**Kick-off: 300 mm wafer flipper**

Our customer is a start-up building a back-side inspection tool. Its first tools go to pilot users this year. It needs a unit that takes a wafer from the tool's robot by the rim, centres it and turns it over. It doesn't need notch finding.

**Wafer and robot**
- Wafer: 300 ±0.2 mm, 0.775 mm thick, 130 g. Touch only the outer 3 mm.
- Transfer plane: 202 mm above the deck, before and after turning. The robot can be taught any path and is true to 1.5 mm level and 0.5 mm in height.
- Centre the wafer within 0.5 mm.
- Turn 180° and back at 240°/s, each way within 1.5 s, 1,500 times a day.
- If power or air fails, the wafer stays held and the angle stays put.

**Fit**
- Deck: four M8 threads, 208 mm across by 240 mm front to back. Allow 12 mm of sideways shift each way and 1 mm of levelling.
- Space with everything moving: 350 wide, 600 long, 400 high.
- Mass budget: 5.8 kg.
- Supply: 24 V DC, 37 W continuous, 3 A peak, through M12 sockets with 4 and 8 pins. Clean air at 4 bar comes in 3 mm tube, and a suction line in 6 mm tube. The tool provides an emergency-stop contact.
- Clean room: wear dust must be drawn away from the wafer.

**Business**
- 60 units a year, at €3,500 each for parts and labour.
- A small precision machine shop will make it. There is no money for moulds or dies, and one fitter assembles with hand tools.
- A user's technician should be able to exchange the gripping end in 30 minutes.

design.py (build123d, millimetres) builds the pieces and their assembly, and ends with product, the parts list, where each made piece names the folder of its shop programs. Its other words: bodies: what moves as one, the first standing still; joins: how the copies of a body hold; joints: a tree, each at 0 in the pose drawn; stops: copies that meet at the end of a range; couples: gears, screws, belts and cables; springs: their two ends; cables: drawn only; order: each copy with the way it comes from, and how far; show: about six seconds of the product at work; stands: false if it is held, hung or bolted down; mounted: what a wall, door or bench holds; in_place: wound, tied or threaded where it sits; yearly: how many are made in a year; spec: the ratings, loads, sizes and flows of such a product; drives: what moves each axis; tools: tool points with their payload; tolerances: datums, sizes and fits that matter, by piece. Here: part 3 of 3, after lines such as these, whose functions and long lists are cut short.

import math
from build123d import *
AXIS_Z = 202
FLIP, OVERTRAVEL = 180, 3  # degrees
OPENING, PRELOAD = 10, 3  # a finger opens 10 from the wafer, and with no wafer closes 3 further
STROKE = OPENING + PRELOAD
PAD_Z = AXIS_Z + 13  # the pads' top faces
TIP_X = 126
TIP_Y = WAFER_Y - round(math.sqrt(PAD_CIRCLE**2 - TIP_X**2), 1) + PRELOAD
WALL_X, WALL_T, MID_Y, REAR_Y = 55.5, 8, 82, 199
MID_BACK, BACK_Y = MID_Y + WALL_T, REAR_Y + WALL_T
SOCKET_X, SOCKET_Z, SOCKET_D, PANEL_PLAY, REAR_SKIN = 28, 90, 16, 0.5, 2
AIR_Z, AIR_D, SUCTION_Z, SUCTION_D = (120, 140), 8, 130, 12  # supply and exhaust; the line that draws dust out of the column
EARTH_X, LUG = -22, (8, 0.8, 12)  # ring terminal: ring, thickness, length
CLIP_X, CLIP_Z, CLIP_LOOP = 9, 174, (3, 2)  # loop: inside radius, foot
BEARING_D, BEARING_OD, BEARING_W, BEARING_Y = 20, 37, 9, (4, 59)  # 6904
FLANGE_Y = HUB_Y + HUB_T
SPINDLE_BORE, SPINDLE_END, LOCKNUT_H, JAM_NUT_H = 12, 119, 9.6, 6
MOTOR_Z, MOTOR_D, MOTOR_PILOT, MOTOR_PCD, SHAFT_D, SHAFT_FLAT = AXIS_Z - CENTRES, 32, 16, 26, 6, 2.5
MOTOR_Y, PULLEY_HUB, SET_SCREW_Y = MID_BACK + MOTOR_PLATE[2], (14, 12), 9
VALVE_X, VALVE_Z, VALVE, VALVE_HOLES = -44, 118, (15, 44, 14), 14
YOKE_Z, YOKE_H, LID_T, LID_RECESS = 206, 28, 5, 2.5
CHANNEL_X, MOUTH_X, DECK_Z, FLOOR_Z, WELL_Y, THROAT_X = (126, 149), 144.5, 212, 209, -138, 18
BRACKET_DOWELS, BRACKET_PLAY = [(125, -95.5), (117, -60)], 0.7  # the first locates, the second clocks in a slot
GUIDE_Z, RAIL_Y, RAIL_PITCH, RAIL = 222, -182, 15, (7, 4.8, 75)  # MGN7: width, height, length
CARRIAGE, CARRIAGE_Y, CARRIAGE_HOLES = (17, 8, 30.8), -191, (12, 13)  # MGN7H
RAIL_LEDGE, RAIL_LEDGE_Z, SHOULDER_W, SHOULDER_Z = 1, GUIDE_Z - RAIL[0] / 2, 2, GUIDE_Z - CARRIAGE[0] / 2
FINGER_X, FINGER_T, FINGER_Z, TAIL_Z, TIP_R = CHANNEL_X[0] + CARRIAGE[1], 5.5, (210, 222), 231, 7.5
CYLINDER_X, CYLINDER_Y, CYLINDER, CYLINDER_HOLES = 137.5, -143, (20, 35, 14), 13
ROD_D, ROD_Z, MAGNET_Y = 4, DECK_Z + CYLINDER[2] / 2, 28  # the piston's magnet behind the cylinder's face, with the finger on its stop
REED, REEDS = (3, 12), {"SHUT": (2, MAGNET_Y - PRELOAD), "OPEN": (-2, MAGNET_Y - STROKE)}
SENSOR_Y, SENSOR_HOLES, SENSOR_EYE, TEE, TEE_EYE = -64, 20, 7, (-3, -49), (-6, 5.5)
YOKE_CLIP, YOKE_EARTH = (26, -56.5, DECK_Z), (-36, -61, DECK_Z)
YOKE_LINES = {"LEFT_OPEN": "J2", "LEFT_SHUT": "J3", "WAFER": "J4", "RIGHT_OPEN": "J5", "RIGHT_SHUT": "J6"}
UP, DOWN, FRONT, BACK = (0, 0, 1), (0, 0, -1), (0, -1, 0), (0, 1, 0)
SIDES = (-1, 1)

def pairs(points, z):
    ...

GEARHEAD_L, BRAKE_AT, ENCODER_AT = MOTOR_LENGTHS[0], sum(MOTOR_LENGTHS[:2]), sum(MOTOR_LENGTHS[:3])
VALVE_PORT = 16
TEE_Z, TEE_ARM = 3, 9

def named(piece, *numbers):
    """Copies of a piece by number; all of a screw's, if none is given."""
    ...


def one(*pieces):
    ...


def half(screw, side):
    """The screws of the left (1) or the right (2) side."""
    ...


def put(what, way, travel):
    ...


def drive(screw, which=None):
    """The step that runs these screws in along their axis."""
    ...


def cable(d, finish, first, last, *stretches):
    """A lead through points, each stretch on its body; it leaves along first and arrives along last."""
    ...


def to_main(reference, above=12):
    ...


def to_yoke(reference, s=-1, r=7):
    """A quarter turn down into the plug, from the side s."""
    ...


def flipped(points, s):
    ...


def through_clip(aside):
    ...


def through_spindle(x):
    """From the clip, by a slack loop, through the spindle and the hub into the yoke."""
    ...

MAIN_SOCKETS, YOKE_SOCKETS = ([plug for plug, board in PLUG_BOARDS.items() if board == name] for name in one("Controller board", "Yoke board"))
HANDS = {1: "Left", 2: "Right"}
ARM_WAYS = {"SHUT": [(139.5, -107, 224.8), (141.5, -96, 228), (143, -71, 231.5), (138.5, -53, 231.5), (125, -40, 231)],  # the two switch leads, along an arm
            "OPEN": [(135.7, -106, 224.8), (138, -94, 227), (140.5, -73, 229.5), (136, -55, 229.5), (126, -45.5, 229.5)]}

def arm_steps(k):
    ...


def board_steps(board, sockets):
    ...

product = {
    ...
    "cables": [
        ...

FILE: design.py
        cable(3, "red rubber", DOWN, DOWN, ("column", [(0, 160, MOTOR_Z - MOTOR_D / 2), (-5, 157, 93), (-34, 143, 76), *to_main("J3")])),
        cable(2, "black rubber", DOWN, DOWN, ("column", [(0, MOTOR_Y + BRAKE_AT + 8, MOTOR_Z - MOTOR_D / 2 - 2), (-4, 168, 88), (-32, 133, 70), *to_main("J4", 10)])),
        cable(3, "grey rubber", DOWN, DOWN, ("column", [(0, MOTOR_Y + ENCODER_AT + 6, MOTOR_Z - 16), (2, 180, 88), (0, 150, 78), (-10, 113, 73), *to_main("J5")])),
        cable(2, "black rubber", DOWN, DOWN, ("column", [(VALVE_X, MID_BACK + 7, VALVE_Z - VALVE[1] / 2), (-43, 103, 82), *to_main("J6", 14)])),
        cable(2, "black rubber", BACK, DOWN, ("column", [(41, 115, AXIS_Z - 41), (40, 126, 149), (34, 122, 110), (20, 108, 76), *to_main("J7")])),
        cable(2, "black rubber", BACK, DOWN, ("column", [(41, 115, AXIS_Z + 41), (43, 128, 231), (47, 131, 170), (42, 124, 110), (31, 108, 76), *to_main("J8")])),
        cable(3, "grey rubber", UP, DOWN, ("column", [*to_main("J9", 16)[::-1], (38, 145, 100), (23, 177, 130), (5.5, 191.5, 152)]), *through_spindle(1.5),
              ("yoke", [(8, -41.5, 215.8), *through_clip(1.5), (43, -45.4, 223), (55, -44.5, 231.3), *to_yoke("J1", r=10.5)])),
        cable(1.6, "green rubber", UP, (-1, 0, 0), ("column", [(EARTH_X, REAR_Y - 1.8, CLIP_Z + LUG[2]), (-20, 190, 208), (-13, 168, 228), (-8, 146, 210)]),
              ("yoke", [(-4, SPINDLE_END + 8, AXIS_Z), (-4, SPINDLE_END - 10, AXIS_Z), (-4, 10, AXIS_Z + 1), (-4, -8, AXIS_Z + 2.2), (-4.4, -19, 208.8), (-5.5, -29, 214.5),
                        (-10, -39, 220), (-13, -49, 221.5), (-17, -58, 217), (YOKE_EARTH[0] + LUG[2], YOKE_EARTH[1], DECK_Z + 1.8)])),
        *(cable(3, "blue plastic", FRONT, FRONT, ("column", [(-SOCKET_X, BACK_Y - 12, z), (-35, 165, (z + port) / 2), (VALVE_X, 130, port), (VALVE_X, MID_BACK + VALVE[2] + 9, port)]))
          for z, port in zip(AIR_Z, (VALVE_Z - VALVE_PORT, VALVE_Z))),
        cable(3, "blue plastic", BACK, FRONT, ("column", [(VALVE_X, MID_BACK + VALVE[2] + 19, VALVE_Z + VALVE_PORT), (-40, 148, 136), (-20, 176, 143), (-5.5, 191.5, 155)]), *through_spindle(-1.5),
              ("yoke", [(TEE[0], TEE[1] + TEE_ARM, DECK_Z + TEE_Z)])),
        *(cable(3, "blue plastic", (s, 0, 0), FRONT, ("yoke", [(TEE[0] + s * TEE_ARM, TEE[1], DECK_Z + TEE_Z), *flipped([*through_clip(-1.5), (46, -47, 218), (60, -41, 224.5), (80, -39.5, 226), (104, -40, 225.5),
                (124, -42, 223), (137.5, -56, 221), (140, -80, ROD_Z), (CYLINDER_X, CYLINDER_Y + CYLINDER[1] + 3.5, ROD_Z)], s)])) for s in SIDES),
        cable(1.6, "black rubber", (1, 0, 0), DOWN, ("yoke", [(7, SENSOR_Y, 224), (35, -57, 228), (52, -49.5, 227), (68, -48.5, 228), (76, -45.5, 228.6), *to_yoke(YOKE_LINES["WAFER"])])),
        *(cable(1.6, "black rubber", BACK, DOWN, ("yoke", [*flipped([(CYLINDER_X + REEDS[state][0], CYLINDER_Y + REEDS[state][1] + REED[1] / 2, 224.8), *ARM_WAYS[state]], s),
                *onward, *to_yoke(YOKE_LINES[f"{hand}_{state}"], s)])) for hand, s, state, onward in (
            ("RIGHT", 1, "SHUT", [(116, -36.5, 230)]), ("RIGHT", 1, "OPEN", [(116, -43.5, 229.5)]),
            ("LEFT", -1, "SHUT", [(-90, -38, 232.5), (-50, -43, 232.5), (44, -42.6, 232.5), (62, -36.5, 231.5)]),
            ("LEFT", -1, "OPEN", [(-90, -42, 229.8), (-50, -43.5, 229.8), (44, -42.6, 229.8), (54, -37.5, 229)])))],
    "order": [
        {"put": one("Base")},
        *({"group": f"buffer {k}", "steps": [{"put": [f"Buffer post-{k}"]}, put(f"Stop buffer-{k}", FRONT, 25)]} for k in (1, 2)),
        {"group": "stop wall", "steps": [{"put": one("Mid wall")}, put("@buffer 1", BACK, 30), put("@buffer 2", BACK, 30), drive("Buffer screw")]},
        {"group": "pedestal", "steps": [{"put": one("Levelling plate")}, put(named("Levelling sleeve", 1, 2, 3), UP, 55), put("Levelling nut-1", DOWN, 35),
                                        put(named("Front plate dowel", 1, 2), FRONT, 15), put("@stop wall", UP, 20), drive("Wall foot screw")]},
        put("@pedestal", UP, 40), drive("Levelling screw"),
        board_steps("Controller board", MAIN_SOCKETS), put("@controller board", UP, 40), drive("Controller screw"),
        {"group": "bearing housing", "steps": [{"put": one("Front plate")}, put("Bearing barrel-1", BACK, 20), drive("Barrel screw")]},
        put("@bearing housing", FRONT, 80), drive("Front plate screw", named("Front plate screw", 1, 3)),
        {"group": "spindle", "steps": [  # the bearings are pressed on by their inner rings, and then slide into the barrel
            {"put": one("Spindle")}, put("Flange dowel-1", FRONT, 15),
            put("Bearing cap-1", BACK, 135), put("Wave spring-1", BACK, 125), put(["Bearing outer ring-1", "Bearing inner ring-1"], BACK, 120),
            put("Bearing spacer-1", BACK, 110), put(["Bearing outer ring-2", "Bearing inner ring-2"], BACK, 65)]},
        put("@spindle", FRONT, 150), drive("Bearing cap screw"),
        {"put": one("Key"), "path": [[0, 0, 5], [0, 50, 0]]}, put("Spindle pulley-1", BACK, 55),
        {"group": "motor", "steps": [{"put": one("Flip gearmotor", "Gearmotor shaft", "Motor brake", "Motor encoder")}, put("Motor plate-1", FRONT, 30), drive("Gearhead screw"),
                                     put("Motor pulley-1", FRONT, 25), put("Pulley set screw-1", UP, 10), put("Pulley set screw-2", (1, 0, 0), 10)]},
        put("@motor", BACK, 30), {"put": one("Timing belt"), "in_place": "wound"},  # an endless belt, looped over both pulleys with the motor slack
        drive("Motor plate screw"),
        put(named("Switch block", 1, 2), BACK, 30), put("Striker-1", BACK, 30), put("Locknut-1", BACK, 15), put("Home flag-1", BACK, 15), drive("Flag screw"),
        put("Flip home switch-1", (1, 0, -1), 15), put("Flip home switch-2", (1, 0, 1), 15), drive("Switch screw"),
        {"group": "valve", "steps": [{"put": one("Grip valve")}, put("Throttle-1", BACK, 10)]}, put("@valve", BACK, 30), drive("Valve screw"),
        {"group": "gripper", "steps": [  # built and tried on the bench; it goes on and comes off by the four flange screws
            {"put": one("Yoke")}, put(named("Hub dowel", 1, 2), BACK, 15), put(named("Bracket dowel", 1, 2, 3, 4), UP, 15), put("Hub plate-1", BACK, 15), drive("Hub screw"),
            *arm_steps(1), *arm_steps(2),
            put([*one("Wafer sensor", "Air tee"), "Cable clip-2", "Earth lug-2"], UP, 30), drive("Sensor screw"), drive("Clip screw", ["Clip screw-2"]), drive("Earth screw"),
            board_steps("Yoke board", YOKE_SOCKETS), put("@yoke board", UP, 30), drive("Yoke board screw")]},
        put("@gripper", FRONT, 20), drive("Flange screw"),
        put("Yoke lid-1", UP, 20), drive("Lid screw"), drive("Lid arm screw"),
        put("Top frame-1", UP, 20), drive("Front plate screw", named("Front plate screw", 2, 4)), drive("Wall head screw"),
        {"group": "connector panel", "steps": [{"put": one("Rear plate")}, put([*one("Power socket", "Host socket", "Suction bulkhead"), *named("Air bulkhead", 1, 2)], BACK, 20),
                                               put([*named("Socket nut", 1, 2), *named("Bulkhead nut", 1, 2), "Suction nut-1"], FRONT, 15), put(one("Cable clip", "Earth lug"), FRONT, 15),
                                               drive("Clip screw", ["Clip screw-1"]), drive("Earth stud"), put("Earth nut-1", BACK, 20)]},
        put("@connector panel", BACK, 50), drive("Rear plate screw"),
        put("Side panel-1", (-1, 0, 0), 20), put("Side panel-2", (1, 0, 0), 20), put(one("Housing cover", "Rear hood"), UP, 115),
        drive("Top screw"), drive("Side screw", half("Side screw", 1)), drive("Side screw", half("Side screw", 2))],
    "show": [
        {"move": {"left grip": STROKE, "right grip": STROKE}, "seconds": 0.6}, {"move": {"left grip": PRELOAD, "right grip": PRELOAD}, "seconds": 0.6},
        {"move": {"flip": FLIP}, "seconds": 1.6},
        {"move": {"left grip": STROKE, "right grip": STROKE}, "seconds": 0.6}, {"move": {"left grip": 0, "right grip": 0}, "seconds": 0.6},
        {"move": {"flip": 0}, "seconds": 1.6}],
    "tolerances": {  # the journals are ground to a light press, the seats bored H7
        "Spindle": {"general": "ISO 2768-mK", "features": [{"at": [BEARING_D / 2, 0, FLANGE_Y - BEARING_Y[0] - BEARING_W / 2], "size": [0, 0.011], "ra": 0.4}]},
        "Bearing barrel": {"general": "ISO 2768-mK", "features": [{"at": [BEARING_OD / 2, 0, 0], "size": "H7", "ra": 0.8}]},
        # the faces and holes that place the four grooves
        "Yoke": {"general": "ISO 2768-mK", "features": [
            *({"at": [s * (CHANNEL_X[0] + RAIL_LEDGE / 2), RAIL_Y, RAIL_LEDGE_Z - YOKE_Z], "place": 0.03} for s in SIDES),
            *({"at": [x, y, YOKE_H - 3], "position": 0.05} for x, y, _ in pairs(BRACKET_DOWELS, 0))]},
        **{f"{hand} finger": {"general": "ISO 2768-mK", "features": [{"at": [(2 * k - 3) * (FINGER_X - SHOULDER_W / 2 - TIP_X), CARRIAGE_Y - TIP_Y, SHOULDER_Z - PAD_Z], "place": 0.03}]}
           for k, hand in HANDS.items()}},
    "stands": False, "mounted": one("Base"),
    "spec": {"grams": 5800, "volts": 24, "watts": 37},
}
